**Background**

A survey-systems integrator equips mapping crews who work from farm tracks, quarries and small clearings. There is no runway, and each client brings a different sensor. The integrator needs an electric fixed-wing mapping drone that takes off and lands vertically, carries the sensor over long lines, and travels in a van.

**Goals**

- Carry up to 2 kg of payload. It must also fly in balance with lighter sensors, or none.
- Fly for two hours at 20 m/s with the standard scanner, after three minutes of hover, with a fifth of the energy left.
- Work in winds up to 60 km/h.
- Survive a level touchdown at 1 m/s with the lift cut.
- Let a person outside disable every propeller by hand in one action, while navigation stays powered. Rain must not undo this.
- Come apart and go together in the field with hand tools.

**Constraints**

- Volume: 20 aircraft a year.
- Take-off mass: 16 kg at most.
- Size ready to fly: at most 3.1 m span, 2.4 m length and 0.6 m height.
- Packed: no piece over 1.7 × 1.05 × 0.45 m.
- Air temperature: -10 to 45 °C, outdoors.
- Standard scanner: 94 mm wide, 150 mm long, 95 mm high, 1.4 kg. It has four M3 threads in its base on a 76 × 130 mm pattern, looks down through its base, and takes 19 W at 44.4 V.

---

**What two hours and a small clearing ask for**

At 16 kg the aircraft weighs 157 N. Two hours of cruise and three minutes of hover pull in opposite directions, so I look first at whether one set of propellers can do both. A good hover propeller of 18 inches has about 6.1 inches of pitch (0.155 m). At 20 m/s it must turn at 20 / 0.155 = 129 turns a second, or 7,700 rpm, before it pushes at all. Tilting rotors would also put a bearing and an actuator in the path of the lift. I choose four fixed lift rotors, and a pusher of 13 inches pitch for cruise. The lift drives are dead weight in cruise, and I accept that.

The scanner wants the nose, with a clear view down, so the cruise propeller goes behind the fuselage. A tail cannot then sit on the fuselage. Two booms carry the lift motors and run on to an inverted-U tail, so one pair of tubes does both jobs.

The booms stand 860 mm apart. The pusher's 197 mm blades then pass the rear lift discs with a little over 20 mm to spare. That is tight, and it fixes the spacing. The lift propellers turn below the booms, so their wash leaves downwards without striking them.

The wing spans 2.74 m and has about 0.75 m². At 20 m/s the air's pressure is 245 Pa, so the lift coefficient is 157 / (245 × 0.75) = 0.85. That is high. With a maximum near 1.3 the wing stalls at about 16.2 m/s, so fast cruise has more margin than slow. The tail has 0.10 m² at 1.24 m, a volume ratio near 0.6 on a mean chord of 0.27 m.

**Energy and drives**

I budget 2,700 W for hover and 425 W for cruise: 135 + 850 = 985 Wh. Two twelve-cell packs of 14 Ah in parallel hold 1,243 Wh at 44.4 V, which also suits the scanner. That leaves 21%. The cruise figure rests on a drag estimate.

With 80% efficient drives, hover takes 540 W at each shaft. At 6,300 rpm that is 0.82 N m, against 1.0 rated. Twice the thrust needs 1.64 N m, against a peak of 2.0. Each motor drives its propeller directly on two 688 ball bearings, which see at most 79 N of thrust. The pusher needs about 0.6 N m in cruise at 5,000 rpm, against 0.9 rated.

The elevator asks the most of its servo: it is 720 mm wide and 44 mm deep. With a hinge coefficient of 0.3 it needs 245 × 0.0317 × 0.044 × 0.3 = 0.10 N m. A servo rated at 0.2 N m, with a 12 mm arm on a 15 mm horn, gives 0.25. All five surfaces use that servo.

**Shells without moulds, strength in tubes**

Moulded carbon shells would be lighter, but about thirty different pieces would each need a mould for 20 aircraft a year. I sinter the shells in PA12, mostly 1 to 1.2 mm thick with ribs of their own, in lengths that the printer takes, and bond them on carbon tubes.

I size the spar at 3 g. The lift outboard of the fuselage's centre brace is about 210 N a side at 520 mm, so 109 N m. The most highly stressed section is the bare 22 × 20.1 mm spar, with a modulus of 317 mm³. That gives 345 MPa, with no help from the skin or the weight of the booms. A tube with most of its fibres lengthwise usually bears over 600 MPa in compression. The parts list doesn't ask for that lay yet and must, and I want a proof load. The dihedral is taken by one bent 6061 tube in the middle, 20 mm across with a 4 mm wall. There 210 N × 620 mm = 130 N m gives 190 MPa on 684 mm³, about three quarters of its yield strength, so the proof load must cover it too. Blades under the upper skin are meant to stop it from buckling below 3 g, which the same loading has to show.

The front and main booms are full of holes for leads, pins and screws, so they are 24 × 1 mm aluminium tube. At full thrust the rear rotor puts 79 N × 356 mm = 28 N m on the lead holes, about 75 MPa. The tail booms have no holes and are carbon.

Nylon moves about 3 mm a metre against carbon between 20 and -10 °C, so each long carbon tube is bonded at one station and slides elsewhere. A torque tube round each centre spar holds the booms in pitch. Its yoke slides on two pins, and the 1.5 mm gap beside it covers about 1 mm of shrinkage over the 320 mm of wing.

**Touching down**

The main legs are one 6 mm bow of 7075 under the belly. The rear leg carries about 43% of the weight: 68 N standing, and 6.9 kg in a landing. At 1 m/s that is 3.4 J. A stiff elastic strut that gave 5 mm would see 2 × (3.4 J / 5 mm + 68 N), about 1,500 N. I use a plunger on a gas spring that starts at 180 N, so the leg stands fully out. It stops the load in 3.4 J / (190 - 68 N) = 28 mm of its 38 mm stroke. A harder landing reaches a bump stop. The whole leg comes out with one screw under the top hatch.

**Any sensor, one balance**

The centre of mass belongs between 25 and 48 mm ahead of my datum. Removing 2 kg from the nose, 520 mm ahead of the datum, moves it 2 × (520 - 48) / 14 = 67 mm. The packs weigh 4.2 kg and slide 100 mm, held by four 25 mm foam blocks; each block moves the balance 4.2 × 25 / 15.4 = 7 mm. Washers on a stud in the nose do the rest. An empty nose needs 30 of them, 0.44 kg.

**Making it safe by hand**

All five drives at their limits draw 203 A. A plug that broke this current would be large and would arc. My arming plug carries 8 mA and works a transistor switch on the distribution board, which cuts the motors and leaves the avionics on. The switch answers only to a loop under 600 ohms, so water is not taken for the plug. The socket lies with its mouth downhill in a drained well in the top hatch. There the pull draws a hand aft, towards pusher blades that may be turning only 14 cm behind the loop. Before release the socket must move to the nose, ahead of the lift discs and clear of the pitot tube and the static ports, with a forward pull; rain in flight is then to be tested, and the balance at 2 kg worked out again. The model still has the socket in the top hatch, with its aft pull.

**Leads, assembly and service**

Phase and servo leads run inside the wing and booms. They are exposed only at the motors, for a few centimetres. The lift controllers lie inside the wing, on plates whose fins stand in the air below it.

The fuselage, brace and spars are bonded first, and the avionics, rear leg and bow are fitted. Then come the centre wings, booms and lift drives, followed by the pusher, board, battery deck and payload. The outer wings and tail are built as groups and fitted next; batteries, the other hatches and propellers come last.

In the field, each wing's plug is pushed in by hand, then the wing slides 180 mm on its joiner and one screw locks it. The tail slides 78 mm into the booms, its plugs mate by themselves, and two screws lock it. The scanner comes down on its own hatch.

**Check against the brief**

- Payload: the scanner stands on four M3 rubber mounts on its own pattern. At 2 kg the balance is at its forward limit, which the arming socket's move may overstep; to be worked out again.
- Endurance and reserve: 21% left on paper, from the packs' nominal energy; to be tested. Cold packs give less, so the reserve at -10 °C isn't shown and must be worked out before release.
- Take-off mass: the parts add up to 16.0 kg with full payload. There is no margin, not even for the spread of the shells' walls, so the heaviest shells must get lighter; to be weighed.
- Wind: 60 km/h is 16.7 m/s, which leaves 3.3 m/s of headway at 20 m/s. Holding position in hover is to be tested.
- Touchdown: the rear leg uses 28 of 38 mm by calculation. The bow takes the other 57% of the weight and has no sum yet: its bending is to be calculated first, then leg and bow are to be tested.
- Disabling by hand: missed until the arming socket moves to the nose. One pull cuts all five drives by design, but not safely with the pusher turning; the cut-off and rain are to be tested.
- Field assembly: met, with hex keys and a strip of tape over each wing joint.
- Size: met, at 2.74 × 2.14 × 0.53 m.
- Packed size: met. The largest piece is 1.49 × 0.93 × 0.38 m with its lift propellers turned fore and aft and one pusher blade pointing straight down.
- Temperature: the joints have room for the movement. I estimate 1.7 times the weight in thrust at 45 °C with the packs at 42 V; to be tested.
- Volume: met, with no moulds for the shells.

The other weak spots are the soft tail, which I expect to move about 1.5 mm a newton on each side, and the board, which bears 203 A only for seconds. Both stay open. For the tail, flutter and the loss of pitch control need a calculation; for the board, the time its copper allows, within which the autopilot must then keep full thrust.

design.py (build123d, millimetres) builds the pieces and their assembly, and ends with product, the parts list, where each made piece names the folder of its shop programs. Its other words: bodies: what moves as one, the first standing still; joins: how the copies of a body hold; joints: a tree, each at 0 in the pose drawn; stops: copies that meet at the end of a range; loops: pins that close a linkage; cables: drawn only; order: each copy with the way it comes from, and how far; show: about six seconds of the product at work; yearly: how many are made in a year; spec: the ratings, loads, sizes and flows of such a product; drives: what moves each axis; tools: tool points with their payload; balances: it walks, flies, swims or balances. Part 1 of 5:

FILE: design.py
"""Twin-boom VTOL mapping aircraft: four lift rotors, a pusher and an inverted-U tail.

x runs to the right wing, y to the nose, z up from the ground. The shells are drawn about the aircraft's datum.
"""
import math
from bisect import bisect
from collections import namedtuple
from functools import cache
from itertools import accumulate

from build123d import *


# ---------------------------------------------------------------- outer shape
BOOM_X, BOOM_Z, BOOM_D, BOOM_WALL = 430, 317, 24, 1
DIHEDRAL = 2.4
FRONT_ROTOR_Y, REAR_ROTOR_Y = 426, -404
THRUST_Z, FIREWALL_Y = 267, -243  # the pusher's axis, and the fuselage's rear face
TRAILING = 1  # thickness of trailing edges

# Fuselage: y, half width, bottom, top, widest line, fullness above and below (2 is an ellipse)
FUSELAGE = [
    (FIREWALL_Y, 50, 226, 307, 266, 3.0, 3.0),
    (-200, 55, 212, 314, 263, 2.9, 3.0),
    (-120, 66, 181, 321, 254, 2.7, 3.0),
    (-20, 78, 149, 324, 240, 2.6, 3.0),
    (110, 84, 133, 324, 230, 2.5, 3.0),
    (300, 85, 128, 316, 220, 2.3, 2.8),
    (450, 81, 130, 297, 213, 2.2, 2.5),
    (600, 72, 131, 275, 203, 2.1, 2.3),
    (700, 63, 132, 257, 194, 2.1, 2.2),
    (760, 55, 136, 245, 190, 2.0, 2.1),
    (803, 45, 143, 232, 187, 2.0, 2.0),
    (832, 32, 155, 217, 186, 2.0, 2.0),
    (846, 19, 167, 204, 185, 2.0, 2.0),
    (852, 6, 179, 191, 185, 2.0, 2.0),
]
# Wing: x, y of the leading and trailing edge, their heights over the spar's line, thickness, camber, trailing edge's thickness
WING = [
    (30, 308, -239, -3, -11, 39, 2, 16),
    (55, 268, -234, -2, -8, 38, 2, 7),
    (80, 241, -226, -2, -6, 37, 2, 2),
    (110, 219, -219, -2, -6, 36, 2, TRAILING),
    (168, 194, -210, -1, -5, 36, 3, TRAILING),
    (300, 170, -193, -1, -5, 35, 3.5, TRAILING),
    (447, 152, -171, -1, -5, 35, 3.5, TRAILING),
    (600, 131, -155, 0, -3.5, 31, 3.5, TRAILING),
    (802, 102, -139, 0.5, -2, 25, 3, TRAILING),
    (1032, 70, -131, 1, -1, 21, 2.5, TRAILING),
    (1262, 38, -123, 1, 0, 17, 2, TRAILING),
]
# Winglet and fin: x, z, y of the leading and trailing edge, roll of the section, thickness, camber
WINGLET = [
    (1282, 356, 27, -129, 18, 16, 2),
    (1301, 371, 1, -146, 45, 14, 1.5),
    (1318, 398, -40, -165, 59, 11, 1),
    (1345, 446, -108, -193, 61, 8, 1),
    (1363, 482, -159, -215, 61, 5, 0.5),
    (1369, 493, -186, -221, 61, 3, 0),
]
TAIL_Z, TAIL_LE, TAIL_TE, TAIL_T, TAIL_END_X, BEND_R = 520, -1171, -1290, 15.5, 360, 36
FIN = [
    (BOOM_X, 242, -1044, -1122, -90, 5, 0),
    (BOOM_X, 268, -1011, -1119, -90, 9, 0),
    (BOOM_X, 292, -982, -1121, -90, 12, 0),
    (BOOM_X, BOOM_Z, -956, -1130, -90, 15, 0),
    (BOOM_X, 343, -977, -1149, -90, 17, 0),
    (BOOM_X, 368, -1007, -1169, -90, 18, 0),
    (BOOM_X, 398, -1045, -1192, -90, 18, 0),
    (BOOM_X, 448, -1100, -1231, -90, 16, 0),
    *[(BOOM_X - BEND_R * (1 - math.cos(math.radians(a))), TAIL_Z - BEND_R * (1 - math.sin(math.radians(a))), le, te, a - 90, TAIL_T, 0)
      for a, le, te in ((0, -1138, -1259), (30, -1156, -1274), (60, -1167, -1286), (90, TAIL_LE, TAIL_TE))],
    (TAIL_END_X, TAIL_Z, TAIL_LE, TAIL_TE, 0, TAIL_T, 0),
]
FIN_SOCKET = [(13.2, -925), (13.8, -960), (13.6, -1005), (10.5, -1040), (3, -1080)]  # the boom's run-out: radius, y
# The ridge that carries a boom through the wing, and the front pod about its motor: rows as for the fuselage
RIDGE = [
    (-205, 13.3, 303.7, 330.3, BOOM_Z, 2.0, 2.0),
    (-130, 15, 302.5, 333, BOOM_Z, 2.2, 2.2),
    (-40, 15.8, 300.5, 337, BOOM_Z, 2.6, 2.6),
    (45, 15.8, 299, 339, BOOM_Z, 2.8, 2.8),
    (120, 15.8, 300.5, 336, BOOM_Z, 2.6, 2.4),
    (186, 13.3, 303.7, 330.3, BOOM_Z, 2.0, 2.0),
]
POD_R, POD_WALL, POD_TOP, POD_BOTTOM = 35, 1.5, 330.5, 292
FRONT_POD = [
    (-92, 13.4, 311, POD_TOP, BOOM_Z, 2.0, 4),
    (-72, 15.8, 304, POD_TOP, 316, 2.4, 4),
    (-52, 22, 297, POD_TOP, 314, 3.6, 5),
    (-30, 30.5, 293, POD_TOP, 312, 5, 7),
    *[(POD_R * math.sin(math.radians(a)), POD_R * math.cos(math.radians(a)), POD_BOTTOM + inset, POD_TOP - inset, 311, 6, 8)
      for a, inset in ((-15, 0), (0, 0), (20, 0), (40, 0), (58, 0.5), (72, 1.5), (82, 4))],
]
REAR_POD_BOTTOM, REAR_POD_TAIL = 271, 64
# Propeller blades: radius, chord, angle, thickness, sweep
LIFT_BLADE = [(9, 17, 6, 5.5, 0), (30, 27, 16, 5, 0), (65, 43, 19, 4, 0), (110, 42, 13, 3.2, 0), (170, 30, 8.5, 2.2, 0), (212, 19, 7, 1.6, -1),
              (228.5, 8, 6, 1, -4)]
PUSHER_BLADE = [(8, 15, 33, 9, 0), (35, 24, 42, 7, 0), (70, 33, 37, 5, 0), (115, 32, 25, 3.5, 0), (165, 25, 18, 2.4, 0), (189, 19, 16, 1.7, 0),
                (197, 12, 15, 1.2, -2)]
# The wing's upper face sweeps up into the spine: from y to y, the blend's half width, and how deep its edges lie under the two faces
SPINE_BLEND = (-205, 235, 18, 0.3)
# The nose's cover is closed, for the bays open below, and its seam is a groove
NOSE_COVER, COVER_SEAM = ((69, 302), (50, 720), 40), (1.2, 0.4)  # half width and y of each end, corner; width, depth

# ---------------------------------------------------------------- structure
STUB_X, ROOT_X, PANEL_X, TIP_X = 168, 447, 802, 1180  # where the wing's panels meet; only the root parts in the field
MID_Y, NOSE_Y = 130, 490  # where the fuselage's shells meet
SKIN, HULL = 1, 1.2  # walls of the flying surfaces, the nose and the lower hatches, and of the rest of the fuselage
RIB, RIB_DEPTH, FRAME = 1.5, 4, 2
NOSE_WALL = 2.5  # a leading edge is so many skins thick
RUN_ON = 100  # how far a curved loft is drawn past its joint before it is trimmed
BOND, SEAT = 0.1, 0.15  # a side, in bonded joints of metal and in the shells' bonded seats
PLAY, GAP = 0.3, 0.5  # a side, round what fits a pocket, and round hatches and covers
STUB_RIB_X = 104
CENTRE_RIBS, INNER_RIBS, OUTER_RIBS = (212, 328), (522, 600, 678), (880, 1000, 1090)
RIDGE_ROOMS = ((-175, -122), (-100, -59), (-35, -14), (121, 148))  # from y to y: a ridge is hollow above the bed of its boom
TAIL_RIBS, WINGLET_WEBS = (130, 245), (0.2, 0.38, 0.56)
# Blades under the upper skin keep it from buckling below 3 g: their thickness, and each panel's depth and places along y
STRINGER_T = 0.8
CENTRE_STRINGERS, INNER_STRINGERS, OUTER_STRINGERS = (9, (100, 60, 20, -20, -60, -100)), (8, (60, 20, -20, -60, -100)), (6, (50, 14, -30))

SPAR_Y, SPAR_D, SPAR_START = 40, 22, 38
# A torque tube round each centre spar holds that side's booms in pitch. It is bonded in a hub on the fuselage's root rib, and a yoke in its
# outer end slides on two pins of the hardpoint, so that the nylon between them is free to grow and shrink
TORQUE_D, TORQUE_WALL, TORQUE_L = 28, 1, 338
HUB_X, HUB_W, ROOT_RIB_T = (72, 96), 36, 5  # the rib stands on the fuselage's side
ROOT_RIB_WAY, ROOT_RIB_WAYS = 15, ((68, 299), (-7, 299))  # for the controllers' leads: diameter; y and z of each
YOKE_ARM, YOKE_END_R, YOKE_T, YOKE_SLEEVE, YOKE_GAP = 44, 5.5, 5, 20, 1.5
YOKE_PIN, YOKE_BORE = (5, 35), 5.03  # diameter and length; the reamed holes in which they slide
JOINER_D, JOINER_BORE = 20, 17  # a ground tube, which slides in the spar's bore as it comes off its mandrel
JOINER_X = (267, 684)  # its two ends
BRACE_WALL, BRACE_R, BRACE_HALF = 4, 100, 100
BRACE_END = (19.8, 64)  # diameter and length of the ends, which are skimmed for the bond
REAR_SPAR_Y, REAR_SPAR_DROP, REAR_SPAR_D = -85, 2.5, 8
REAR_SPAR_X = (100, 416)
OUTER_SPAR_D, OUTER_SPAR_ENDS = 12, ((596, 6), (1230, -22))  # x and y of each end
DOWEL_D, DOWEL_L = 4, 30
DOWELS = ((PANEL_X, -58), (TIP_X, -68))  # x, y
LONGERON_D, LONGERON_X, LONGERON_Z = 5, 73.5, 225
LONGERON_Y = (-15, 500)
TAIL_RODS, TAIL_ROD_X = ((-1234.5, 6), (-1180, 4)), 384  # y and diameter of the tailplane's spars, and where they end

# Hardpoint: joins a front and a main boom round the spar, and takes the wing's lock pin
BOSS_D, BOSS_Y = 28, (8, 64)
SPIGOT_L, SPIGOT_D = 34, 21.8
SPIGOT_BORE = (16, 36)  # diameter, depth
LOCK_Y, LOCK_D, LOCK_L = 19, 6, 54
LOCK_TIP = 10  # from the pin's tip to the middle of its groove
LOCK_NOSE, LOCK_GROOVE = (5.9, 25), (3.6, 4.6)  # diameter and length of each
LOCK_POINT, LOCK_MOUTH = (2, 4), 9  # the tip's diameter and its taper's length, and the countersink that catches it from 9 degrees off
INCIDENCE_Y, PIN_D, PIN_L = -110, 4, 24  # this pin and the lock pin cure in their seats with the wing plugged on
INCIDENCE_MOUTH = 8
YOKE_PIN_Y = (SPAR_Y - YOKE_ARM, SPAR_Y + YOKE_ARM)  # the yoke's pins also clock the main and the front boom
RIDGE_SCREW = (74, 19.5)  # it holds the wing's ridge down on the hardpoint: its y, and the height of its seat over the boom's axis

# ---------------------------------------------------------------- booms
FRONT_BOOM_END, TAIL_JOINT_Y, TAIL_BOOM_END = 380, -546, -1000
CORE_BORE, CORE_Y = 19, (-380, -116)  # a plain carbon tube stiffens each main boom between its holes
TAPE_W, TAPE_L, TAPE_T = 30, 74, 0.3  # over each wing joint
BAND_W, BAND_Y = 22, -505  # round each main boom, over the tail's spigot
LEAD_HOLE, FRONT_LEAD_Y, REAR_LEAD_Y = 14, 110, -48  # from the wing into the booms
SMALL_HOLE, POD_LEAD_Y, WING_PLUG_Y = 11, -45, -44  # down to a rear motor, and outboard, where the leads are hooked round their corner
LINER_T = 0.8  # rubber edging where leads pass metal
SLEEVE_D, SLEEVE_BORE, SLEEVE_Y = 21.8, 18, (-62, 22)  # its ends, about the rear rotor
GUARD = (5, 21)  # the tube that parts a rear motor's screw from the leads: diameter, length
# The tail's spigots slide into the main booms, and the plug in each one's nose finds its socket by itself
TAIL_SPIGOT = (78, 1, 45, 21.9)  # length in the main boom, collar, length bonded in the tail boom, sliding diameter
TAIL_BORE, TAIL_LAND, TAIL_LOCK_Y = 18, (10, 10), -488  # the spigot's bore, the bore and length of its thick part, and the screw from below
TAIL_SOCKET, TAIL_PLUG_L = (8, 21, 1, 9), 8  # length in the sleeve, diameter and thickness of the flange, and how far the pilot stands out
TAIL_PLUG_SEAT = TAIL_SOCKET[3] + TAIL_PLUG_L + TAIL_JOINT_Y + TAIL_SPIGOT[0] - REAR_ROTOR_Y - SLEEVE_Y[0]  # its depth in the spigot's nose

# Connectors: width, height, the plug's grip and nose, the socket's wall and length
Connector = namedtuple("Connector", "width height grip nose wall length")
XT90, XT60 = Connector(22, 11, 10, 7.5, 1.2, 18), Connector(16, 8, 8, 6, 1.2, 14)
XT90_PITCH, XT60_PITCH = 11, 7.2
SIGNAL = {poles: Connector(2 * poles + 3, 6, 5, 4, 0.8, 8) for poles in (2, 3, 6)} | {10: Connector(12, 8, 5, 4, 0.8, 8)}  # the largest in two rows
SERVO_PLUG, HARNESS_PLUG = Connector(7, 4, 3, 3, 0.6, 0), Connector(36, 6, 6, 4, 0.8, 0)
FIELD_PLUG, FIELD_SOCKET_D = Connector(7.5, 5, 9, 5, 0.7, 12), 13.8  # a wing is plugged in by hand before it slides home
FIELD_RECESS = (26, 17, 6, 5)  # room for fingers in the wing's root: width, height, corner, depth

# ---------------------------------------------------------------- drives
# An outrunner: bell's diameter and height, base's diameter, stator's diameter and stack,
# height of the propeller's seat, thread and turn of the four base holes
Motor = namedtuple("Motor", "d high base stator stack seat thread turn")
LIFT_MOTOR = Motor(56, 36, 48, 50, 15, 38, 3, 0)
PUSHER_MOTOR = Motor(46, 44, 42, 40, 25, 52, 4, 45)
MOTOR_BASE, MOTOR_CIRCLE = 6, 30  # the base's thickness, and the circle of its holes
BEARING = (8, 10.6, 16, 5)  # 688 ball bearing: bore, race, outside, width
PROP_PITCH, PROP_PILOT = 12, 4  # a lift propeller's seat: two M3 round a pilot
PROP_HUB, PUSHER_HUB = (26, 8), (32, 16)  # diameter, height
PROP_SHAFT = (8, 24)  # the pusher's M8 shaft
LIFT_ANGLES, PUSHER_ANGLE = (24, 24, 109, 29), 82
FRONT_SEAT_Z, REAR_SEAT_Z = 324, 299
MOUNT_T, MOUNT_D, MOUNT_EYE, MOUNT_BLEND = 4, 42, 12, 6
MOUNT_NECK, MOUNT_SHOULDER, MOUNT_PLUG, MOUNT_BORE = 22, 8, 30, 13
MOUNT_PIN_Y, CLOCK_PIN = 365, (3, 6)  # a pin in each side clocks the mount in its boom: place, diameter and length
SADDLE, SADDLE_R, CRADLE_W, CRADLE_H = 40, 8, 19, 9.3
SPINNER_D, SPINNER_L, SPINNER_DOME = 22, 24, 10
SPINNER_TAP, SPINNER_DRILL = 10, 12  # depths
TOMMY_HOLE = (4, 16.5)  # diameter, place
FIREWALL = (96, 77, 28, 3)  # width, height, corner, thickness
FIREWALL_SCREWS = (66, 42)
FIREWALL_SLOTS = [(33, 0, 24, 14, 90), (-33, 0, 24, 14, 90), (0, 29, 34, 8, 0), (0, -29, 34, 8, 0)]  # x, z, length, width, turn
ESC, ESC_X, ESC_Y = (66, 28, 12), 270, (86, -18)  # motor controllers
ESC_PLATE, ESC_SCREWS = (92, 46, 0.2, 1.5), (82, 32)
ESC_FINS = (13, 6, 1.2, 10)  # they stand in the air under the wing: count, pitch, thickness, height
ESC_WAY, ESC_PORT_Z, THROTTLE_Y = (88, 25.5, 2), 6, -10.5  # the bay's opening for the plugs, their height, and the throttle's place
BULLET, BULLET_PITCH = (5.2, 4, 8, 6), 6  # phase plug: sleeve's and nose's diameter, grip, nose

HINGE_PIN, BUSH_D = (2, 20), 3  # the bushes cure in line on one ground rod, and the pins are potted in the control surface as it hangs
PIVOT_BORE = 2.03  # reamed in bushes, horns and servo arms; together they leave 0.35 degrees of play
KNUCKLE_R, KNUCKLE_W = 2.8, 8
RUDDER_SLOT = 60  # a rudder's pin slots open so far inboard from straight ahead, for it goes in from the side
HINGE_GAP, END_GAP, FLAP_SKIN = 0.6, 1, 0.9
PIN_BLOCK = 25  # a hollow control surface's nose is solid for so long round each hinge pin
AILERON_HINGE = ((806, -79), (1261, -89))  # x and y of its ends
RUDDER_HINGE, RUDDER_CHORD = ((-1104, 320), (-1243, 488)), 36  # y and z of its ends
RUDDER_BEAD = (11, 2.4, 0.6)  # along each face: its place behind the hinge line, width, height
ELEVATOR_Y = -1246
ELEVATOR_SOLID, ELEVATOR_DOWEL_Y = 50, -9

# Servo and linkage, in a frame on the hinge line: X along it, Y forward, Z away from the horn
SERVO_Y, ARM_R, HORN_R = 46, 12, 15
SERVO_CASE = (4, 39, -23, 7, 10)  # from X to X and from Y to Y about the output, and thickness
SERVO_LUGS, LUG_T = ((11.5, -26.5), (11.5, 10.5)), 1.5
SERVO_PLUG_Y = -8  # on the case's end
HORN_T, HORN_TAB, HORN_END = 1.5, (-17, -4.5), 2.6
CLEVIS, CLEVIS_PIN, PUSHROD_L = (5, 4, 15), (2, 6), 28
COVER, COVER_T = (-9, 53, -31, 16), 1.5  # from X to X and from Y to Y
COVER_SCREWS, COVER_SLOT = ((-5.5, -25), (48.5, 4)), (5.5, 22)

# ---------------------------------------------------------------- fuselage fittings
# A plate or opening is its width, length, corner radius and, if it has one, thickness; a pattern of screws is its width and length
HATCH, HATCH_SCREW_Y = (64, 174, 26), 78
HATCH_Y, HATCH_Z, HATCH_SLOPE = -146, 309.5, 4.6
HATCH_OPENING, HATCH_BOSS_D = (54, 140, 12), 9
HATCH_SEAL = (1.5, 1)  # foam on the ledge: free and squeezed
WINDOW, WINDOW_Y = (24, 62), 5
WELL_SCREWS = (33, 44)
WELL_TOP, WELL_FLOOR, WELL_GRIP = 4, -10, 1.5
ARMING_MOUTH = (19, -3)  # y and height in the well: the socket lies with its mouth downhill, and holds no rain
ARMING_LOOP = (2.5, 14, 24, 20)  # wire, eye, from the plug to the eye's middle, rise in degrees
DRAIN, DRAIN_Y, OUTLET = (5, 2.5, 5), -28, (-38, -160, 212)  # a hose nipple's diameter, bore and length; the well's, and the top of the belly's
DRAIN_COIL = (12.5, 2, 281, 247)  # the hose's turns, which fall all the way and let the hatch be laid aside: radius, count, top, bottom
ANTENNA, ANTENNA_Y, ANTENNA_SEAT = (66, 14), 108, 328  # the satellite receiver: diameter and height, and its place
ANTENNA_BOSS = (10, 5, 205)  # the capped service socket in its rim: diameter, how far it stands out, bearing from x
ANTENNA_LUG, ANTENNA_BUTTON = (7, 2.5, 0), (9, 1, 16)  # the lamp in its rim, likewise; diameter, height and place behind the middle
ANTENNA_FOOT, GASKET_T, ROOF_PAD_Z = 30, 1.5, 319
SWITCH_Y, SWITCH_SEAT = -2, 324.5

# Belly hatch, battery deck and board
BAY_Y, BAY_Z, BAY_HALF = (-30, 340), 205, 70
BAY_TABS = ((-22, 160), (332, 136))  # y, z
DECK, DECK_Y, DECK_Z = (124, 297, 8, 2), 120, 276
DECK_SCREW_X, DECK_SCREW_Y = 54, (-21, 140, 261)
DECK_WINDOWS, DECK_WINDOW = ((13, 46), (85, 42), (155, 42), (226, 44)), (26, 40)  # y and length of each pair; their x and width
TIE, TIE_SLOT, LOOM, LOOM_Y = (6, 1.2), (7, 3), (96, 11), 165  # width and thickness, the deck's slots, the loom's width and height, and its place
PACK, PACK_X, PAD_T = (64, 165, 100), 33.5, 2
STRAP, STRAP_Y, STRAP_SLOT = (20, 1.2), (50, 120, 190), (3, 22)  # each pack has two of its own, threaded at the two places that lie over it
STOP, STOP_HOLE = (15, 1.5, 120), 6.5  # aluminium angle: leg, wall, length
# The centre of mass belongs between y = 25 and 48, which is 15 to 22% of the chord ahead of the neutral point. Four foam blocks go before or behind
# the packs, and each moves it 7; washers on a stud in the nose make up for a light payload. Payload in kg (blocks behind the packs, washers):
# 2 (0, 1), 1.4 (1, 1), 1 (3, 1), 0.5 (4, 3), none (4, 30)
TRIM_BLOCKS, BLOCKS_BEHIND = 4, 1
PACK_ROOM = (DECK_SCREW_Y[0] + STOP_HOLE + PAD_T, DECK_SCREW_Y[2] - STOP_HOLE - PAD_T)
TRIM_BLOCK = (120, (PACK_ROOM[1] - PACK_ROOM[0] - PACK[1]) / TRIM_BLOCKS, 12)
PACK_Y = PACK_ROOM[0] + BLOCKS_BEHIND * TRIM_BLOCK[1] + PACK[1] / 2
BALLAST_Y, BALLAST_Z, BALLAST_BOSS_D, BALLAST_STUD = 650, 146, 14, (5, 70)  # the stud is a bolt from below, whose head is bonded in a hexagon in the boss
BALLAST_WASHER, BALLAST_GRIP, BALLAST_HEAD = (40, 1.5, 5.3), 10, (8, 3.5)  # diameter, thickness, hole; the boss over the head; its flats and height
# The board stands on the bay's front frame, where a hand reaches all its plugs and screws from the belly hatch
BOARD, BOARD_Y, BOARD_Z = (116, 136, 3, 2), 332, 218
BOARD_SCREWS = [(x, y) for y in (-62, 44) for x in (-53, 53)]

# Places on the board: sockets of the packs and the controllers, and the small ones with their poles
PACK_SOCKETS, MOTOR_SOCKETS = [(x, -59) for x in (11.5, -11.5)], [(x, 59) for x in (44, 22, -44, -22, 0)]
OUTPUTS = {"avionics A": (6, 46, -33), "avionics B": (6, 26, -33), "payload": (2, -46, 25), "arming": (3, 0, -26.5), "servos": (10, -49, -51)}

# Avionics and payload
TRAY, TRAY_SCREWS, TRAY_NOTCH = (50, 134, 6, 1.5), (34, 124), (23, 11.5)  # the notch clears the rear leg's column: width, depth
TRAY_Y, TRAY_Z, PUSHER_ESC_Y = -146, 242, -134
AUTOPILOT, FOAM_T = (44, 94, 31), 3
PORT_H, SIDE_PORT_Y = 11, 22  # its three sockets: their height, and the place of those in its sides
PAYLOAD, PAYLOAD_SCREWS = (94, 150, 95), (76, 130)
PAYLOAD_Y, PAYLOAD_Z = 520, 150
PAYLOAD_TRAY, PILLARS = (96, 184, 6, 1.5), (40, 168)
TRAY_WINDOW, TRAY_WINDOW_Y = (52, 36, 10), 472
DAMPER = (10, 8, 6, 4)  # M3 rubber mount: diameter, height, stud, tapped depth; the scanner rings at 50 Hz on four, below the rotors' 104
PAYLOAD_WAY, PAYLOAD_WAY_Z = (99, 111, 3), 202.5  # the frames' opening, for the payload and the cooling air
PAYLOAD_BAY, PAYLOAD_BAY_Z, PAYLOAD_BAY_HALF = (422, 618), 160, 50  # the payload stands on a hatch of its own, and comes down with it
PAYLOAD_HATCH_X, SCANNER_PORT_H = 54.5, 75
APERTURE, APERTURE_Y = (64, 96, 12), 546  # it is also the inlet for cooling air
APERTURE_RIM = (2.5, 143)  # width, top
RANGER, RANGER_WINDOW = (42, 15, 15), (34, 10, 4)
RANGER_Y, RANGER_Z = 407, 133
RADIO, RADIO_Z = (54, 32, 10), 137
DIPOLE, DIPOLE_X, DIPOLE_Z = (10, 79, 0.4), 58, 218  # the radio's antenna lies inside the nylon shell
NOSE_ROOM = (26, 15, 832, 845)  # the hollow in the nose's tip: two radii, from y to y
PITOT, PITOT_SEAT = (4, 2, 24), 16  # diameter, bore, length; it ends at the nose's tip
AIRSPEED, AIRSPEED_Y, AIRSPEED_Z = (24, 36, 12), 700, 137
STATIC_PORT = (4, 1.5, 8)  # one in each side, above the sensor: the nipple's diameter, bore and length

# ---------------------------------------------------------------- legs
BOW_Y, BOW_Z, BOW_T, BOW_SWEEP = 370, 125, 6, 125
BOW_CHORD, BOW_SCREWS = (50, 13), (44, 34)
BOW_FRAME_Y, BOW_FRAME = 398, (4, 165)  # the frame ahead of it; thickness and top of the two frames' stout lower parts
BOW_PATH = [(45, 0), (60, 6), (230, 0), (60, 76), (41, 0)]  # a straight's length, or a bend's inside radius and angle
BOOT = (10, 24, 12)  # rubber cap on each tip: thickness, length, height
LEG_FOOT_Y, LEG_RAKE, LEG_TOP, FOOT_H = -243, 6, 212, 14
LEG = [(108, 18, 16.4), (125, 20, 16.5), (142, 36, 16.6), (LEG_TOP, 38, 17)]  # its fairing: height along the leg, chord, thickness
# Its tube stands in a column that two floors tie to the fuselage's sides, and comes out whole when one screw under the top hatch is undone
LEG_D, LEG_WALL, LEG_MOUTH, LEG_END = 14, 0.9, 58, 285
LEG_BOSS_D, LEG_CAP = 21, 4  # the column, and the thickness of its top
LEG_FLOORS = ((228, 3, -196), (283, 4, -192))  # z, thickness, and the y to which each runs forward along the sides
LEG_FRAME_Y, LEG_FRAME = -221, (3, 250)  # the frame that leads the weight into the sides: thickness, top
LEG_ROOM = (33, 13, 144, 60)  # the fairing's hollow: chord, thickness, height along the leg, length
LEG_KEY = (4, 4, -13)  # a peg that keeps the fairing in line: diameter, height, y
# A gas spring pushes the plunger out with 180 N and lets it return slowly; it takes a landing at 1.4 m/s, the last of it on a bump stop
GAS_SPRING, GAS_STUD = (12, 82, 4, 50), (4, 5)  # diameter and length of the tube, diameter of the rod, stroke; the thread at each end
GAS_GUIDE, GAS_PISTON = 14, (10, 6)  # length of the rod's guide; diameter, length
BUMP_STOP, LEG_PLUG, LEG_TAP = (10, 12), (12.1, 22), 8  # diameter and length of each; depth of the tapped holes
GAS_SPRING_TOP, LEG_STROKE = LEG_END - LEG_PLUG[1], GAS_SPRING[3] - BUMP_STOP[1]
PLUNGER_D, PLUNGER_TIP_D, PLUNGER = 9.95, 8, (5, GAS_SPRING_TOP - GAS_SPRING[1] - GAS_SPRING[3])  # from height to height
LEG_BUSH, LEG_BUSH_Z = (12, 10, 10), (LEG_MOUTH, 116)  # diameter, length, bore
LEG_PIN, LEG_PIN_Z = (3, 14), LEG_END - LEG_PLUG[1] / 2  # it holds the plug in the tube, and the column holds it in

# ---------------------------------------------------------------- fasteners
CLEAR = {2.2: 2.5, 3: 3.4, 4: 4.5, 5: 5.5}  # clearance holes
PILOT = 1.7  # for a 2.2 tapping screw
GRIP, HEAD_ROOM = 3, 6.5  # the wall under a sunk M3 head, and its counterbore
SUNK_HEAD = 6.72  # ISO 10642 M3
CLINCH_HOLE, LEAD_IN = 4.2, 0.5


# ---------------------------------------------------------------- lofted bodies
def blend(rows, runs, s):
    """The row at s, on curves that pass through the given rows and never overshoot them."""
    rates = [[(v - u) / (t - r) for u, v in zip(a, b)] for a, b, r, t in zip(rows, rows[1:], runs, runs[1:])]
    slopes = [rates[0], *([2 * p * q / (p + q) if p * q > 0 else 0 for p, q in zip(a, b)] for a, b in zip(rates, rates[1:])), rates[-1]]
    k = min(max(bisect(runs, s) - 1, 0), len(rows) - 2)
    h = runs[k + 1] - runs[k]
    t = (s - runs[k]) / h
    return [(1 + 2 * t) * (1 - t) ** 2 * a + t * (1 - t) ** 2 * h * p + t * t * (3 - 2 * t) * b + t * t * (t - 1) * h * q
            for a, b, p, q in zip(rows[k], rows[k + 1], slopes[k], slopes[k + 1])]


def spread(first, last, count):
    return [first + (last - first) * k / (count - 1) for k in range(count)]


def even(rows, count):
    """So many rows at even steps: a loft through uneven sections bulges."""
    runs = [0, *accumulate(math.dist(a[:4], b[:4]) for a, b in zip(rows, rows[1:]))]
    return [blend(rows, runs, s) for s in spread(0, runs[-1], count)]


def station(rows, at):
    return blend(rows, [r[0] for r in rows], at)


def oval(y, half, bottom, top, mid, above, below):
    """A section across y, rounder or fuller above and below its widest line."""
    points = []
    for k in range(24):
        c, s = math.cos(math.pi * (k - 6) / 12), math.sin(math.pi * (k - 6) / 12)
        n, high = (above, top - mid) if s > 0 else (below, mid - bottom)
        r = (abs(c) ** n + abs(s) ** n) ** (-1 / n)
        points.append(Vector(half * r * c, y, mid + high * r * s))
    return Wire([Edge.make_spline(points, periodic=True, parameters=list(range(25)))])


def hull(rows, count, wall=0):
    """A smooth body along y through rows of ovals; with a wall, the room inside it."""
    rows = even(rows, count)
    if wall:
        near = [(rows[max(k - 1, 0)], rows[min(k + 1, count - 1)]) for k in range(count)]
        rows = [(r[0], *(r[i] + way * wall * math.hypot(1, (b[i] - a[i]) / (b[0] - a[0])) for i, way in ((1, -1), (2, 1), (3, -1))), *r[4:])
                for r, (a, b) in zip(rows, near)][:-1]
    return Solid.make_loft([oval(*r) for r in rows])


def half_thickness(u, thick, edge):
    """NACA four-digit thickness form at the share u of the chord, with a blunt trailing edge."""
    return 5 * thick * (0.2969 * math.sqrt(u) - 0.126 * u - 0.3516 * u ** 2 + 0.2843 * u ** 3 - 0.1036 * u ** 4) + edge / 2 * u ** 3


def on_foil(rib, u, side=0, wall=0):
    """A point of a section: on its mean line, or on its upper (1) or lower (-1) face, less a wall."""
    x, z, le, te, roll, thick, camber, rise, drop, edge = rib
    high = rise + (drop - rise) * u + camber * 6.75 * u * (1 - u) ** 2
    if side:
        slope = (half_thickness(u + 0.002, thick, edge) - half_thickness(u, thick, edge)) / (0.002 * (le - te))
        high += side * (half_thickness(u, thick, edge) - wall * math.hypot(1, slope))
    return Vector(x - high * math.sin(math.radians(roll)), le + (te - le) * u, z + high * math.cos(math.radians(roll)))


def foil(rib, wall=0):
    """An aerofoil's outline; with a wall, the room inside it."""
    shares = [(k / 8) ** 2 for k in range(9)]
    if not wall:
        points = [on_foil(rib, u, 1) for u in shares[::-1]] + [on_foil(rib, u, -1) for u in shares[1:]]
        return Wire([Edge.make_spline(points, parameters=list(range(17))), Edge.make_line(points[-1], points[0])])
    ends = []
    for solid, hollow in ((0, 0.3), (0.97, 0.3)):
        for _ in range(20):
            u = (solid + hollow) / 2
            solid, hollow = (solid, u) if half_thickness(u, rib[5], min(rib[9], TRAILING)) > wall + (1.2 if u < 0.3 else 0.6) else (u, hollow)
        ends.append(u)
    shares = [root ** 2 for root in spread(math.sqrt(max(ends[0], NOSE_WALL * wall / (rib[2] - rib[3]))), math.sqrt(ends[1]), 9)]
    upper, lower = ([on_foil(rib, u, side, wall) for u in shares] for side in (1, -1))
    return Wire([Edge.make_spline(upper, parameters=list(range(9))), Edge.make_line(upper[-1], lower[-1]),
                 Edge.make_spline(lower[::-1], parameters=list(range(9))), Edge.make_line(lower[0], upper[0])])


def aerofoil(ribs, wall=0):
    return Solid.make_loft([foil(rib, wall) for rib in ribs])


def spar_z(x):
    return BOOM_Z + (abs(x) - BOOM_X) * math.tan(math.radians(DIHEDRAL))


def wing_rib(x):
    _, le, te, rise, drop, thick, camber, edge = station(WING, x)
    return x, spar_z(x), le, te, 0, thick, camber, rise, drop, edge


def wing_point(x, y, side=0):
    rib = wing_rib(x)
    return on_foil(rib, (rib[2] - y) / (rib[2] - rib[3]), side)


def wing_body(x0, x1, wall=0, count=6):
    return aerofoil([wing_rib(x) for x in spread(x0, x1, count)], wall)


def level(row):
    return *row, 0, 0, TRAILING


def tip_ribs():
    """Like the fin's, they run on past the panel's joint, so that the surface arrives there straight."""
    return even([*map(wing_rib, (TIP_X - RUN_ON, TIP_X, (TIP_X + WING[-1][0]) / 2, WING[-1][0])), *map(level, WINGLET)], 26)


def fin_ribs():
    return even([*map(level, FIN), tail_rib(TAIL_END_X - RUN_ON)], 34)


def tail_rib(x):
    return level((x, *FIN[-1][1:]))


def blade(rows, hand):
    """A propeller blade along x that blows toward -z when it turns the way of hand: rows of radius, chord, angle, thickness, sweep."""
    sections = []
    for r, chord, angle, thick, sweep in even(rows, 12):
        rib = (0, 0, 0.4 * chord, -0.6 * chord, 0, thick, 0.03 * chord, 0, 0, 0.5)
        sections.append(Pos(r, sweep, 0) * Rot(angle, 0, 0) * foil(rib))
    body = Solid.make_loft(sections)
    return body if hand > 0 else body.mirror(Plane.XZ)


# ---------------------------------------------------------------- places
def facing(origin, way, x_dir=None):
    return Plane(origin, x_dir=x_dir, z_dir=way)


def across(y):
    """A sketch plane across the y axis; it extrudes toward the nose."""
    return facing((0, y, 0), FORE, RIGHT)


def flipped(point):
    return Vector(-point.X, point.Y, point.Z)


def twin(plane):
    """The same place on the aircraft's left side, for a piece that is symmetric about its own YZ plane."""
    return Plane(flipped(plane.origin), x_dir=-flipped(plane.x_dir), z_dir=flipped(plane.z_dir))


def sides(*planes):
    return [*planes, *map(twin, planes)]


def moved(plane, x=0, y=0, z=0, way=1):
    """A plane shifted in its own coordinates; way = -1 turns it over."""
    return Plane(plane.from_local_coords((x, y, z)), x_dir=plane.x_dir, z_dir=plane.z_dir * way)


def corners(across, along):
    return [(i * across / 2, j * along / 2) for j in (-1, 1) for i in (-1, 1)]


def cross(circle):
    return [(circle / 2, 0), (-circle / 2, 0), (0, circle / 2), (0, -circle / 2)]


def on_spar(x, y=SPAR_Y, rise=0):
    return Vector(x, y, spar_z(x) + rise)


def underside(x, y, length, width):
    """The flat seat of a plate that lies flush in the wing's lower face."""
    span = wing_point(x + length / 2, y, -1) - wing_point(x - length / 2, y, -1)
    chord = wing_point(x, y + width / 2, -1) - wing_point(x, y - width / 2, -1)
    return Plane(wing_point(x, y, -1) + (0, 0, ESC_PLATE[3] + PLAY), x_dir=span, z_dir=span.cross(chord))


UP, FORE, RIGHT = Vector(0, 0, 1), Vector(0, 1, 0), Vector(1, 0, 0)
OUTBOARD = (on_spar(1) - on_spar(0)).normalized()
CROSSING = Plane((BOOM_X, 0, BOOM_Z), x_dir=OUTBOARD, z_dir=OUTBOARD.cross(FORE))  # the plane of spar and boom, from the boom's axis at y = 0
OUTER_SPAR = [wing_point(x, y) for x, y in OUTER_SPAR_ENDS]
ALONG_WING = (OUTER_SPAR[1] - OUTER_SPAR[0]).normalized()
DOWEL_AT = [facing(wing_point(x, y) - ALONG_WING * DOWEL_L / 2, ALONG_WING) for x, y in DOWELS]
INCIDENCE_AT = facing(CROSSING.from_local_coords((BOOM_D / 2 - 3, INCIDENCE_Y, 0)), OUTBOARD)
LOCK_AT = facing(CROSSING.from_local_coords((-LOCK_TIP, LOCK_Y, 0)), OUTBOARD)
YOKE_AT = facing(CROSSING.from_local_coords((-BOSS_D / 2 - YOKE_GAP, SPAR_Y, 0)), -OUTBOARD, FORE)
TORQUE_AT = YOKE_AT.offset(YOKE_T)
RIDGE_SCREW_AT = moved(CROSSING, 0, *RIDGE_SCREW)
ESC_SEATS = [underside(ESC_X, y, *ESC_PLATE[:2]) for y in ESC_Y]
FRONT_SEAT, REAR_SEAT = Plane((BOOM_X, FRONT_ROTOR_Y, FRONT_SEAT_Z)), Plane((BOOM_X, REAR_ROTOR_Y, REAR_SEAT_Z))
FIREWALL_AT = facing((0, FIREWALL_Y, THRUST_Z), -FORE, RIGHT)
HATCH_AT = Plane(Pos(0, HATCH_Y, HATCH_Z) * Rot(HATCH_SLOPE, 0, 0))
WELL_AT = moved(HATCH_AT, y=WINDOW_Y)
ARMING_IN_WELL = facing((0, *ARMING_MOUTH), -FORE, RIGHT)
LEG_AT = Plane(Pos(0, LEG_FOOT_Y, 0) * Rot(-LEG_RAKE, 0, 0))
DECK_AT, TRAY_AT, PAYLOAD_AT = Plane((0, DECK_Y, DECK_Z)), Plane((0, TRAY_Y, TRAY_Z)), Plane((0, PAYLOAD_Y, PAYLOAD_Z))
BOARD_AT, AIRSPEED_AT = facing((0, BOARD_Y, BOARD_Z), -FORE, RIGHT), Plane((0, AIRSPEED_Y, AIRSPEED_Z))
ANTENNA_AT, SWITCH_AT = Plane((0, ANTENNA_Y, ANTENNA_SEAT)), Plane((0, SWITCH_Y, SWITCH_SEAT))
BOW_AT, RANGER_AT, RADIO_AT = Plane((0, BOW_Y, BOW_Z)), Plane((0, RANGER_Y, RANGER_Z)), Plane((0, BOW_Y, RADIO_Z))
STOP_AT = [facing((0, y - way * STOP_HOLE, DECK_Z), -UP, RIGHT * -way) for y, way in ((DECK_SCREW_Y[0], -1), (DECK_SCREW_Y[2], 1))]
ROOT_AT = facing(CROSSING.from_local_coords((ROOT_X - BOOM_X, WING_PLUG_Y, 0)), -OUTBOARD, FORE)
WING_SOCKET_AT = ROOT_AT.offset(-FIELD_RECESS[3])
OUTLET_AT, BALLAST_AT = Plane(OUTLET), Plane((0, BALLAST_Y, BALLAST_Z))
STATIC_AT = sides(facing((station(FUSELAGE, AIRSPEED_Y)[1], AIRSPEED_Y, station(FUSELAGE, AIRSPEED_Y)[4]), -RIGHT))
NOSE = Vector(0, FUSELAGE[-1][0], FUSELAGE[-1][4])
# Seats of the heat-set inserts; each faces its screw
FIREWALL_SEATS = [moved(FIREWALL_AT, x, y) for x, y in corners(*FIREWALL_SCREWS)]
BOW_SEATS = [moved(BOW_AT, x, y, way=-1) for x, y in corners(*BOW_SCREWS)]
HATCH_SEATS = [moved(HATCH_AT, y=y) for y in (-HATCH_SCREW_Y, HATCH_SCREW_Y)]
TRAY_SEATS = [moved(TRAY_AT, x, y) for x, y in corners(*TRAY_SCREWS)]
DECK_SEATS = [facing((x, y, DECK_Z + DECK[3]), -UP) for y in DECK_SCREW_Y for x in (-DECK_SCREW_X, DECK_SCREW_X)]
BAY_SEATS = [facing((0, y, z), -UP) for y, z in BAY_TABS]
BOARD_SEATS = [moved(BOARD_AT, x, y) for x, y in BOARD_SCREWS]
PAYLOAD_SEATS = [facing((x, PAYLOAD_Y + y, PAYLOAD_BAY_Z), -UP) for x, y in corners(2 * PAYLOAD_HATCH_X, PILLARS[1])]
PILLAR_SEATS = [moved(PAYLOAD_AT, x, y, way=-1) for x, y in corners(*PILLARS)]

# A hinge line: its frame, the X of its ends, the nose radius and the trailing edge (Y, Z) at each end, the X of its knuckles
Hinge = namedtuple("Hinge", "at ends nose tail knuckles")
Linkage = namedtuple("Linkage", "at hand")  # hand: the side of the horn on which the servo's case lies


def aileron_hinge():
    root, tip = (wing_point(x, y) for x, y in AILERON_HINGE)
    edges = [on_foil(wing_rib(x), 1) for x, _ in AILERON_HINGE]
    at = Plane(root, x_dir=tip - root, z_dir=(tip - root).cross(root - edges[0]))
    return Hinge(at, (0, (tip - root).length), (6.6, 4), [tuple(at.to_local_coords(p))[1:] for p in edges], (20, 195, 350, 438))


def rudder_hinge():
    low, high = (Vector(BOOM_X, y, z) for y, z in RUDDER_HINGE)
    length = (high - low).length
    return Hinge(Plane(high, x_dir=low - high, z_dir=RIGHT), (-RUDDER_CHORD, length + RUDDER_CHORD), (3, 3), [(-RUDDER_CHORD, 0)] * 2, (25, 85, length - 20))


AILERON, RUDDER = aileron_hinge(), rudder_hinge()
ELEVATOR = Hinge(Plane((0, ELEVATOR_Y, TAIL_Z)), (0, TAIL_END_X), (5.5, 5.5), [(TAIL_TE - ELEVATOR_Y, 0)] * 2, (70, 200, 335))
AILERON_LINK = Linkage(Plane(AILERON.at.location * Pos(165, 0, 0) * Rot(-5, 0, 0)), -1)
ELEVATOR_LINK = Linkage(moved(ELEVATOR.at, 42), 1)
RUDDER_LINK = Linkage(Plane(RUDDER.at.location * Pos(114, 0, 0) * Rot(-2, 0, 0)), 1)
LINKAGES = {"right aileron": AILERON_LINK, "left aileron": Linkage(twin(AILERON_LINK.at), 1), "elevator": ELEVATOR_LINK,
            "right rudder": RUDDER_LINK, "left rudder": Linkage(twin(RUDDER_LINK.at), -1)}
COVER_Z = -SERVO_CASE[4] / 2 - PLAY
# Two pieces fit the printer's room only aslant, and are drawn as they lie there
CENTRE_WING_LIE, AILERON_LIE = Rot(24, 0, 0), Rot(0, 0, -42.5)


# ---------------------------------------------------------------- plain tools for the shells
def block(x0, x1, y0, y1, z0, z1, at=Plane.XY):
    low = Vector(min(x0, x1), min(y0, y1), min(z0, z1))
    return at * Solid.make_box(abs(x1 - x0), abs(y1 - y0), abs(z1 - z0), Plane(low))


def peg(d, at, z0, z1):
    return Solid.make_cylinder(d / 2, abs(z1 - z0), at.offset(min(z0, z1)))


def hexagon(flats, high):
    with BuildPart() as prism:
        with BuildSketch():
            RegularPolygon(flats / 2, 6, major_radius=False)
        extrude(amount=high)
    return prism.part


def slab(at, size, z0, z1, grow=0):
    """A rounded plate of size (width, length, corner), grown all round."""
    with BuildPart() as plate:
        with BuildSketch(at.offset(z0)):
            RectangleRounded(size[0] + 2 * grow, size[1] + 2 * grow, size[2] + grow)
        extrude(amount=z1 - z0)
    return plate.part


def seat(d, a, b):
    """The bonded seat of a tube from a to b."""
    return peg(d + 2 * SEAT, facing(a, b - a), -0.5, (b - a).length + 0.5)


def rib_plate(rib, x0, depth=RIB_DEPTH):
    """A rib's plate, open in the middle for leads and powder."""
    rib = (x0, *rib[1:])
    rim = Wire.make_polygon([(x0, rib[2] + 20, rib[1] - 40), (x0, rib[3] - 20, rib[1] - 40), (x0, rib[3] - 20, rib[1] + 40),
                             (x0, rib[2] + 20, rib[1] + 40)])
    return Solid.extrude(Face(rim, [foil(rib, depth)]), (RIB, 0, 0))


def wing_plate(x0):
    return rib_plate(wing_rib(x0), x0)


def post(x0, x1, y, d):
    """The upright between the skins that holds a tube."""
    return block(x0, x1, y - d / 2 - 2, y + d / 2 + 2, 200, 600)


def stringers(x0, x1, depth, places):
    """Blades that hang from the upper skin, no deeper than the section's middle."""
    blades = []
    for y in places:
        edge = [Vector(x, y - STRINGER_T / 2, max(wing_point(x, y, 1).Z - SKIN - depth, wing_point(x, y).Z)) for x in spread(x0, x1, 4)]
        blades.append(Solid.extrude(Face(Wire.make_polygon([*edge, edge[-1] + UP * 30, edge[0] + UP * 30])), FORE * STRINGER_T))
    return blades


def insert_hole(at, d):
    """For a heat-set insert two threads' diameters long."""
    return peg(d + 1, at, 0.5, -2 * d - 2)


def sunk_hole(at):
    return [peg(CLEAR[3], at, -1, GRIP + 1), peg(HEAD_ROOM, at, GRIP, 40)]


def left(part):
    with BuildPart() as other:
        add(part.mirror(Plane.YZ))
    return other.part


def lying(part, lie):
    with BuildPart() as turned:
        add(lie * part)
    return turned.part


# ---------------------------------------------------------------- hinge and servo features
def along(hinge, section, past=(0, 0)):
    """A straight body along a hinge line; section gives the outline in (Y, Z) from the nose radius and the trailing edge."""
    places = (hinge.ends[0] - past[0], hinge.ends[1] + past[1])
    sections = [Plane.YZ.offset(x) * section(r, *tail) for x, r, tail in zip(places, hinge.nose, hinge.tail)]
    if hinge.nose[0] == hinge.nose[1]:
        return Solid.extrude(Face(sections[0]), RIGHT * (places[1] - places[0]))
    return Solid.make_loft(sections, ruled=True)


def flap_section(r, y, z):
    lean = math.atan2(r - TRAILING / 2, -y)
    upper, lower = (Vector(-r * math.sin(lean), side * r * math.cos(lean)) for side in (1, -1))
    return Wire([Edge.make_three_point_arc(upper, (r, 0), lower),
                 *Wire.make_polygon([lower, (y, z - TRAILING / 2), (y, z + TRAILING / 2), upper], close=False).edges()])


def flap_room(r, y, z):
    rear, half = 1 - (FLAP_SKIN + 0.1) / (r - TRAILING / 2), r - FLAP_SKIN
    behind = [(0, -half), (y * rear, z * rear - 0.6), (y * rear, z * rear + 0.6), (0, half)]
    return Wire([Edge.make_three_point_arc((0, half), (half - 0.2, 0), (0, -half)), *Wire.make_polygon(behind, close=False).edges()])


def pin_blocks(hinge):
    return [block(x - PIN_BLOCK / 2, x + PIN_BLOCK / 2, -KNUCKLE_R - 2, 10, -10, 10) for x in hinge.knuckles]


def cove_section(r, y, z):
    lip, cove = 0.75 * r, r + HINGE_GAP
    edge = math.sqrt(cove ** 2 - lip ** 2)
    around = [(lip, -edge), (lip, -14), (y - 15, -14), (y - 15, 14), (lip, 14), (lip, edge)]
    return Wire([Edge.make_three_point_arc((lip, edge), (cove, 0), (lip, -edge)), *Wire.make_polygon(around, close=False).edges()])


def web_section(r, y, z):
    front = r + HINGE_GAP + 1.2
    return Wire.make_polygon([(front, -16), (y - 17, -16), (y - 17, 16), (front, 16)])


def knuckles(hinge, x0=-math.inf, x1=math.inf):
    """The fixed side's hinge lugs that lie between two stations of the span."""
    lugs = []
    for x in hinge.knuckles:
        if x0 < hinge.at.from_local_coords((x, 0, 0)).X < x1:
            reach = hinge.nose[0] + (hinge.nose[1] - hinge.nose[0]) * x / hinge.ends[1] + HINGE_GAP + 0.6
            with BuildPart() as lug:
                with BuildSketch(Plane.YZ.offset(x)):
                    Circle(KNUCKLE_R)
                    Rectangle(reach, 2 * KNUCKLE_R, align=(Align.MIN, Align.CENTER))
                    Circle(BUSH_D / 2 + SEAT, mode=Mode.SUBTRACT)
                extrude(amount=KNUCKLE_W / 2, both=True)
            lugs.append(hinge.at * lug.part)
    return lugs


def notches(hinge):
    """The first knuckle locates the control surface along its hinge line, and the others have room."""
    halves = [KNUCKLE_W / 2 + (END_GAP if k else PLAY) for k in range(len(hinge.knuckles))]
    return [block(x - half, x + half, -KNUCKLE_R - HINGE_GAP, 10, -10, 10) for x, half in zip(hinge.knuckles, halves)]

def pin_slots(hinge, turn=0):
    """Open seats in a control surface's nose, in which the hinge pins are potted."""
    d, length = HINGE_PIN
    with BuildPart() as slots:
        with BuildSketch(*[Plane.YZ.offset(x) for x in hinge.knuckles]):
            with PolarLocations(5, 1, -turn):
                SlotCenterToCenter(10, d + 2 * SEAT)
        extrude(amount=length / 2 + PLAY, both=True)
    return slots.solids()


def horn_slot(hinge, link):
    return block(-HORN_T / 2 - SEAT, HORN_T / 2 + SEAT, HORN_TAB[0] - SEAT, HORN_TAB[1] + SEAT, -12, 0.5,
                 Plane(hinge.at.location.inverse() * link.at.location))


def on_servo(link, x, y, z, way=1):
    """A place measured from the servo's output."""
    return moved(link.at, link.hand * x, SERVO_Y + y, z, way)


def servo_block(link, x0, x1, y0, y1, z0, z1):
    return block(link.hand * x0, link.hand * x1, y0, y1, z0, z1, on_servo(link, 0, 0, 0))


def servo_frame(link):
    """A ledge for the cover, walls round the case and the arm, and bosses for the screws."""
    x0, x1, y0, y1, _ = SERVO_CASE
    return [servo_block(link, COVER[0] - 1.5, COVER[1] + 1.5, COVER[2] - 1.5, COVER[3] + 1.5, -20, COVER_Z + RIB),
            servo_block(link, x0 - RIB, x1 + 5 + RIB, y0 - RIB, y1 + RIB, -19, 20), servo_block(link, -2.5 - RIB, x0 + RIB, -9 - RIB, 9 + RIB, -17, 20),
            *[peg(d, on_servo(link, x, y, 0), -18, 20) for d, places in ((9, SERVO_LUGS), (6, COVER_SCREWS)) for x, y in places]]


def servo_pocket(link):
    """Rooms for the case, its lugs, the arm, the cover and the lead's plug, with the screws' pilot holes."""
    x0, x1, y0, y1, thick = SERVO_CASE
    (lug_x, low), (_, high) = SERVO_LUGS
    return [servo_block(link, COVER[0] - GAP, COVER[1] + GAP, COVER[2] - GAP, COVER[3] + GAP, -20, COVER_Z),
            servo_block(link, x0 - PLAY, x1 + 5, y0 - PLAY, y1 + PLAY, -19, thick / 2 + PLAY),
            servo_block(link, -2.5, x0, -9, 9, -18, thick / 2),
            servo_block(link, lug_x - 3.5, lug_x + 3.5, low - 3, high + 3, -17, LUG_T / 2),
            servo_block(link, x1, x1 + 18, SERVO_PLUG_Y - SERVO_PLUG[0] / 2 - GAP, SERVO_PLUG_Y + SERVO_PLUG[0] / 2 + GAP, -SERVO_PLUG[1] / 2 - GAP,
                        SERVO_PLUG[1] / 2 + GAP),
            *[peg(PILOT, on_servo(link, x, y, 0), 0, 6.3) for x, y in SERVO_LUGS],
            *[peg(PILOT, on_servo(link, x, y, COVER_Z), -1, 6) for x, y in COVER_SCREWS]]


# ---------------------------------------------------------------- fuselage
@cache
def fuselage_skin(wall=0):
    return hull(FUSELAGE, 30, wall)


def bulkhead(y0, y1, opening=None, z=0, half=STUB_RIB_X):
    """A frame across the fuselage, with a rounded opening about the height z."""
    plate = block(-half, half, y0, y1, 100, 350)
    return plate - slab(facing((0, y0, z), FORE, RIGHT), opening, -1, y1 - y0 + 1) if opening else plate


def both(*tools):
    return [*tools, *(tool.mirror(Plane.YZ) for tool in tools)]


def longeron_seats():
    return both(seat(LONGERON_D, Vector(LONGERON_X, LONGERON_Y[0], LONGERON_Z), Vector(LONGERON_X, LONGERON_Y[1], LONGERON_Z)))


def torque_seat():
    return peg(TORQUE_D + 2 * SEAT, TORQUE_AT, 0, TORQUE_L + 2)


def spar_seats():
    return [seat(SPAR_D, on_spar(SPAR_START), on_spar(ROOT_X + 2)), torque_seat(),
            seat(REAR_SPAR_D, *(on_spar(x, REAR_SPAR_Y, -REAR_SPAR_DROP) for x in REAR_SPAR_X))]


def spar_posts(x0, x1):
    return [post(x0, x1, SPAR_Y, TORQUE_D), post(x0, x1, REAR_SPAR_Y, REAR_SPAR_D)]


def root_rib():
    """The hub of the torque tube, and the stout rib that hands its moment to the frames before and behind it."""
    with BuildPart() as rib:
        add([block(*HUB_X, SPAR_Y - HUB_W / 2, SPAR_Y + HUB_W / 2, DECK_Z, 400),
             block(HUB_X[0], HUB_X[0] + ROOT_RIB_T, BAY_Y[0] - 1, MID_Y - 1, DECK_Z, 400)])
        with Locations(*[facing((HUB_X[0], y, z), -RIGHT) for y, z in ROOT_RIB_WAYS]):
            Hole(ROOT_RIB_WAY / 2, ROOT_RIB_T + 1)
    return rib.part


def leg_floors():
    """Below and above they tie the rear leg's column to the sides; the upper one is cut back to let the avionics tray by."""
    (low, low_t, low_y), (high, high_t, high_y) = LEG_FLOORS
    behind, side = TRAY_Y - TRAY[1] / 2 - 1, TRAY[0] / 2 + 1
    with BuildPart() as upper:
        with BuildSketch(Plane.XY.offset(high)):
            half = [(side, behind), (2 * side, high_y), (BAY_HALF, high_y), (BAY_HALF, FIREWALL_Y)]
            Polygon(*[(-x, y) for x, y in half], *half[::-1], align=None)
        extrude(amount=high_t)
    return [upper.part, block(-BAY_HALF, BAY_HALF, FIREWALL_Y, low_y, low, low + low_t), block(-BAY_HALF, BAY_HALF, FIREWALL_Y, LEG_FRAME_Y + 1, 100, low + 1),
            block(-BAY_HALF, BAY_HALF, LEG_FRAME_Y, LEG_FRAME_Y + LEG_FRAME[0], 100, LEG_FRAME[1])]


def spine_blend():
    """It fills the corner between the right wing's upper face and the fuselage."""
    first, last, reach, sunk = SPINE_BLEND
    sections = []
    for y in spread(first, last, 12):
        _, half, _, top, mid, above, _ = station(FUSELAGE, y)

        def on_spine(x):
            return Vector(x, y, mid + (top - mid) * (1 - (x / half) ** above) ** (1 / above))

        x, outside = WING[0][0], half
        for _ in range(20):
            middle = (x + outside) / 2
            x, outside = (middle, outside) if on_spine(middle).Z > wing_point(middle, y, 1).Z else (x, middle)
        wide = reach * (1 - ((2 * y - first - last) / (last - first)) ** 4 * 0.8)
        corner = on_spine(x)
        inner, outer = on_spine(x - wide) - UP * sunk, wing_point(x + wide, y, 1) - UP * sunk
        under = corner - Vector(3, 0, 4)
        sections.append(Wire([Edge.make_bezier(inner, corner + UP * sunk, outer), Edge.make_line(outer, under), Edge.make_line(under, inner)]))
    return Solid.make_loft(sections)


def cover_seam(width):
    """An upright band along the edge of the nose's cover."""
    (rear_half, rear), (front_half, front), corner = NOSE_COVER
    with BuildPart() as band:
        with BuildSketch(Plane.XY.offset(LONGERON_Z)):
            with BuildSketch(mode=Mode.PRIVATE) as cover:
                Polygon((-rear_half, rear), (rear_half, rear), (front_half, front), (-front_half, front), align=None)
                fillet(cover.vertices(), corner)
            offset(cover.sketch, width / 2, mode=Mode.ADD)
            offset(cover.sketch, -width / 2, mode=Mode.SUBTRACT)
        extrude(amount=100)
    return band.part


def leg_section(chord, thick, height):
    return LEG_AT.offset(height) * Wire([Edge.make_ellipse(chord / 2, thick / 2)]).rotate(Axis.Z, 90)
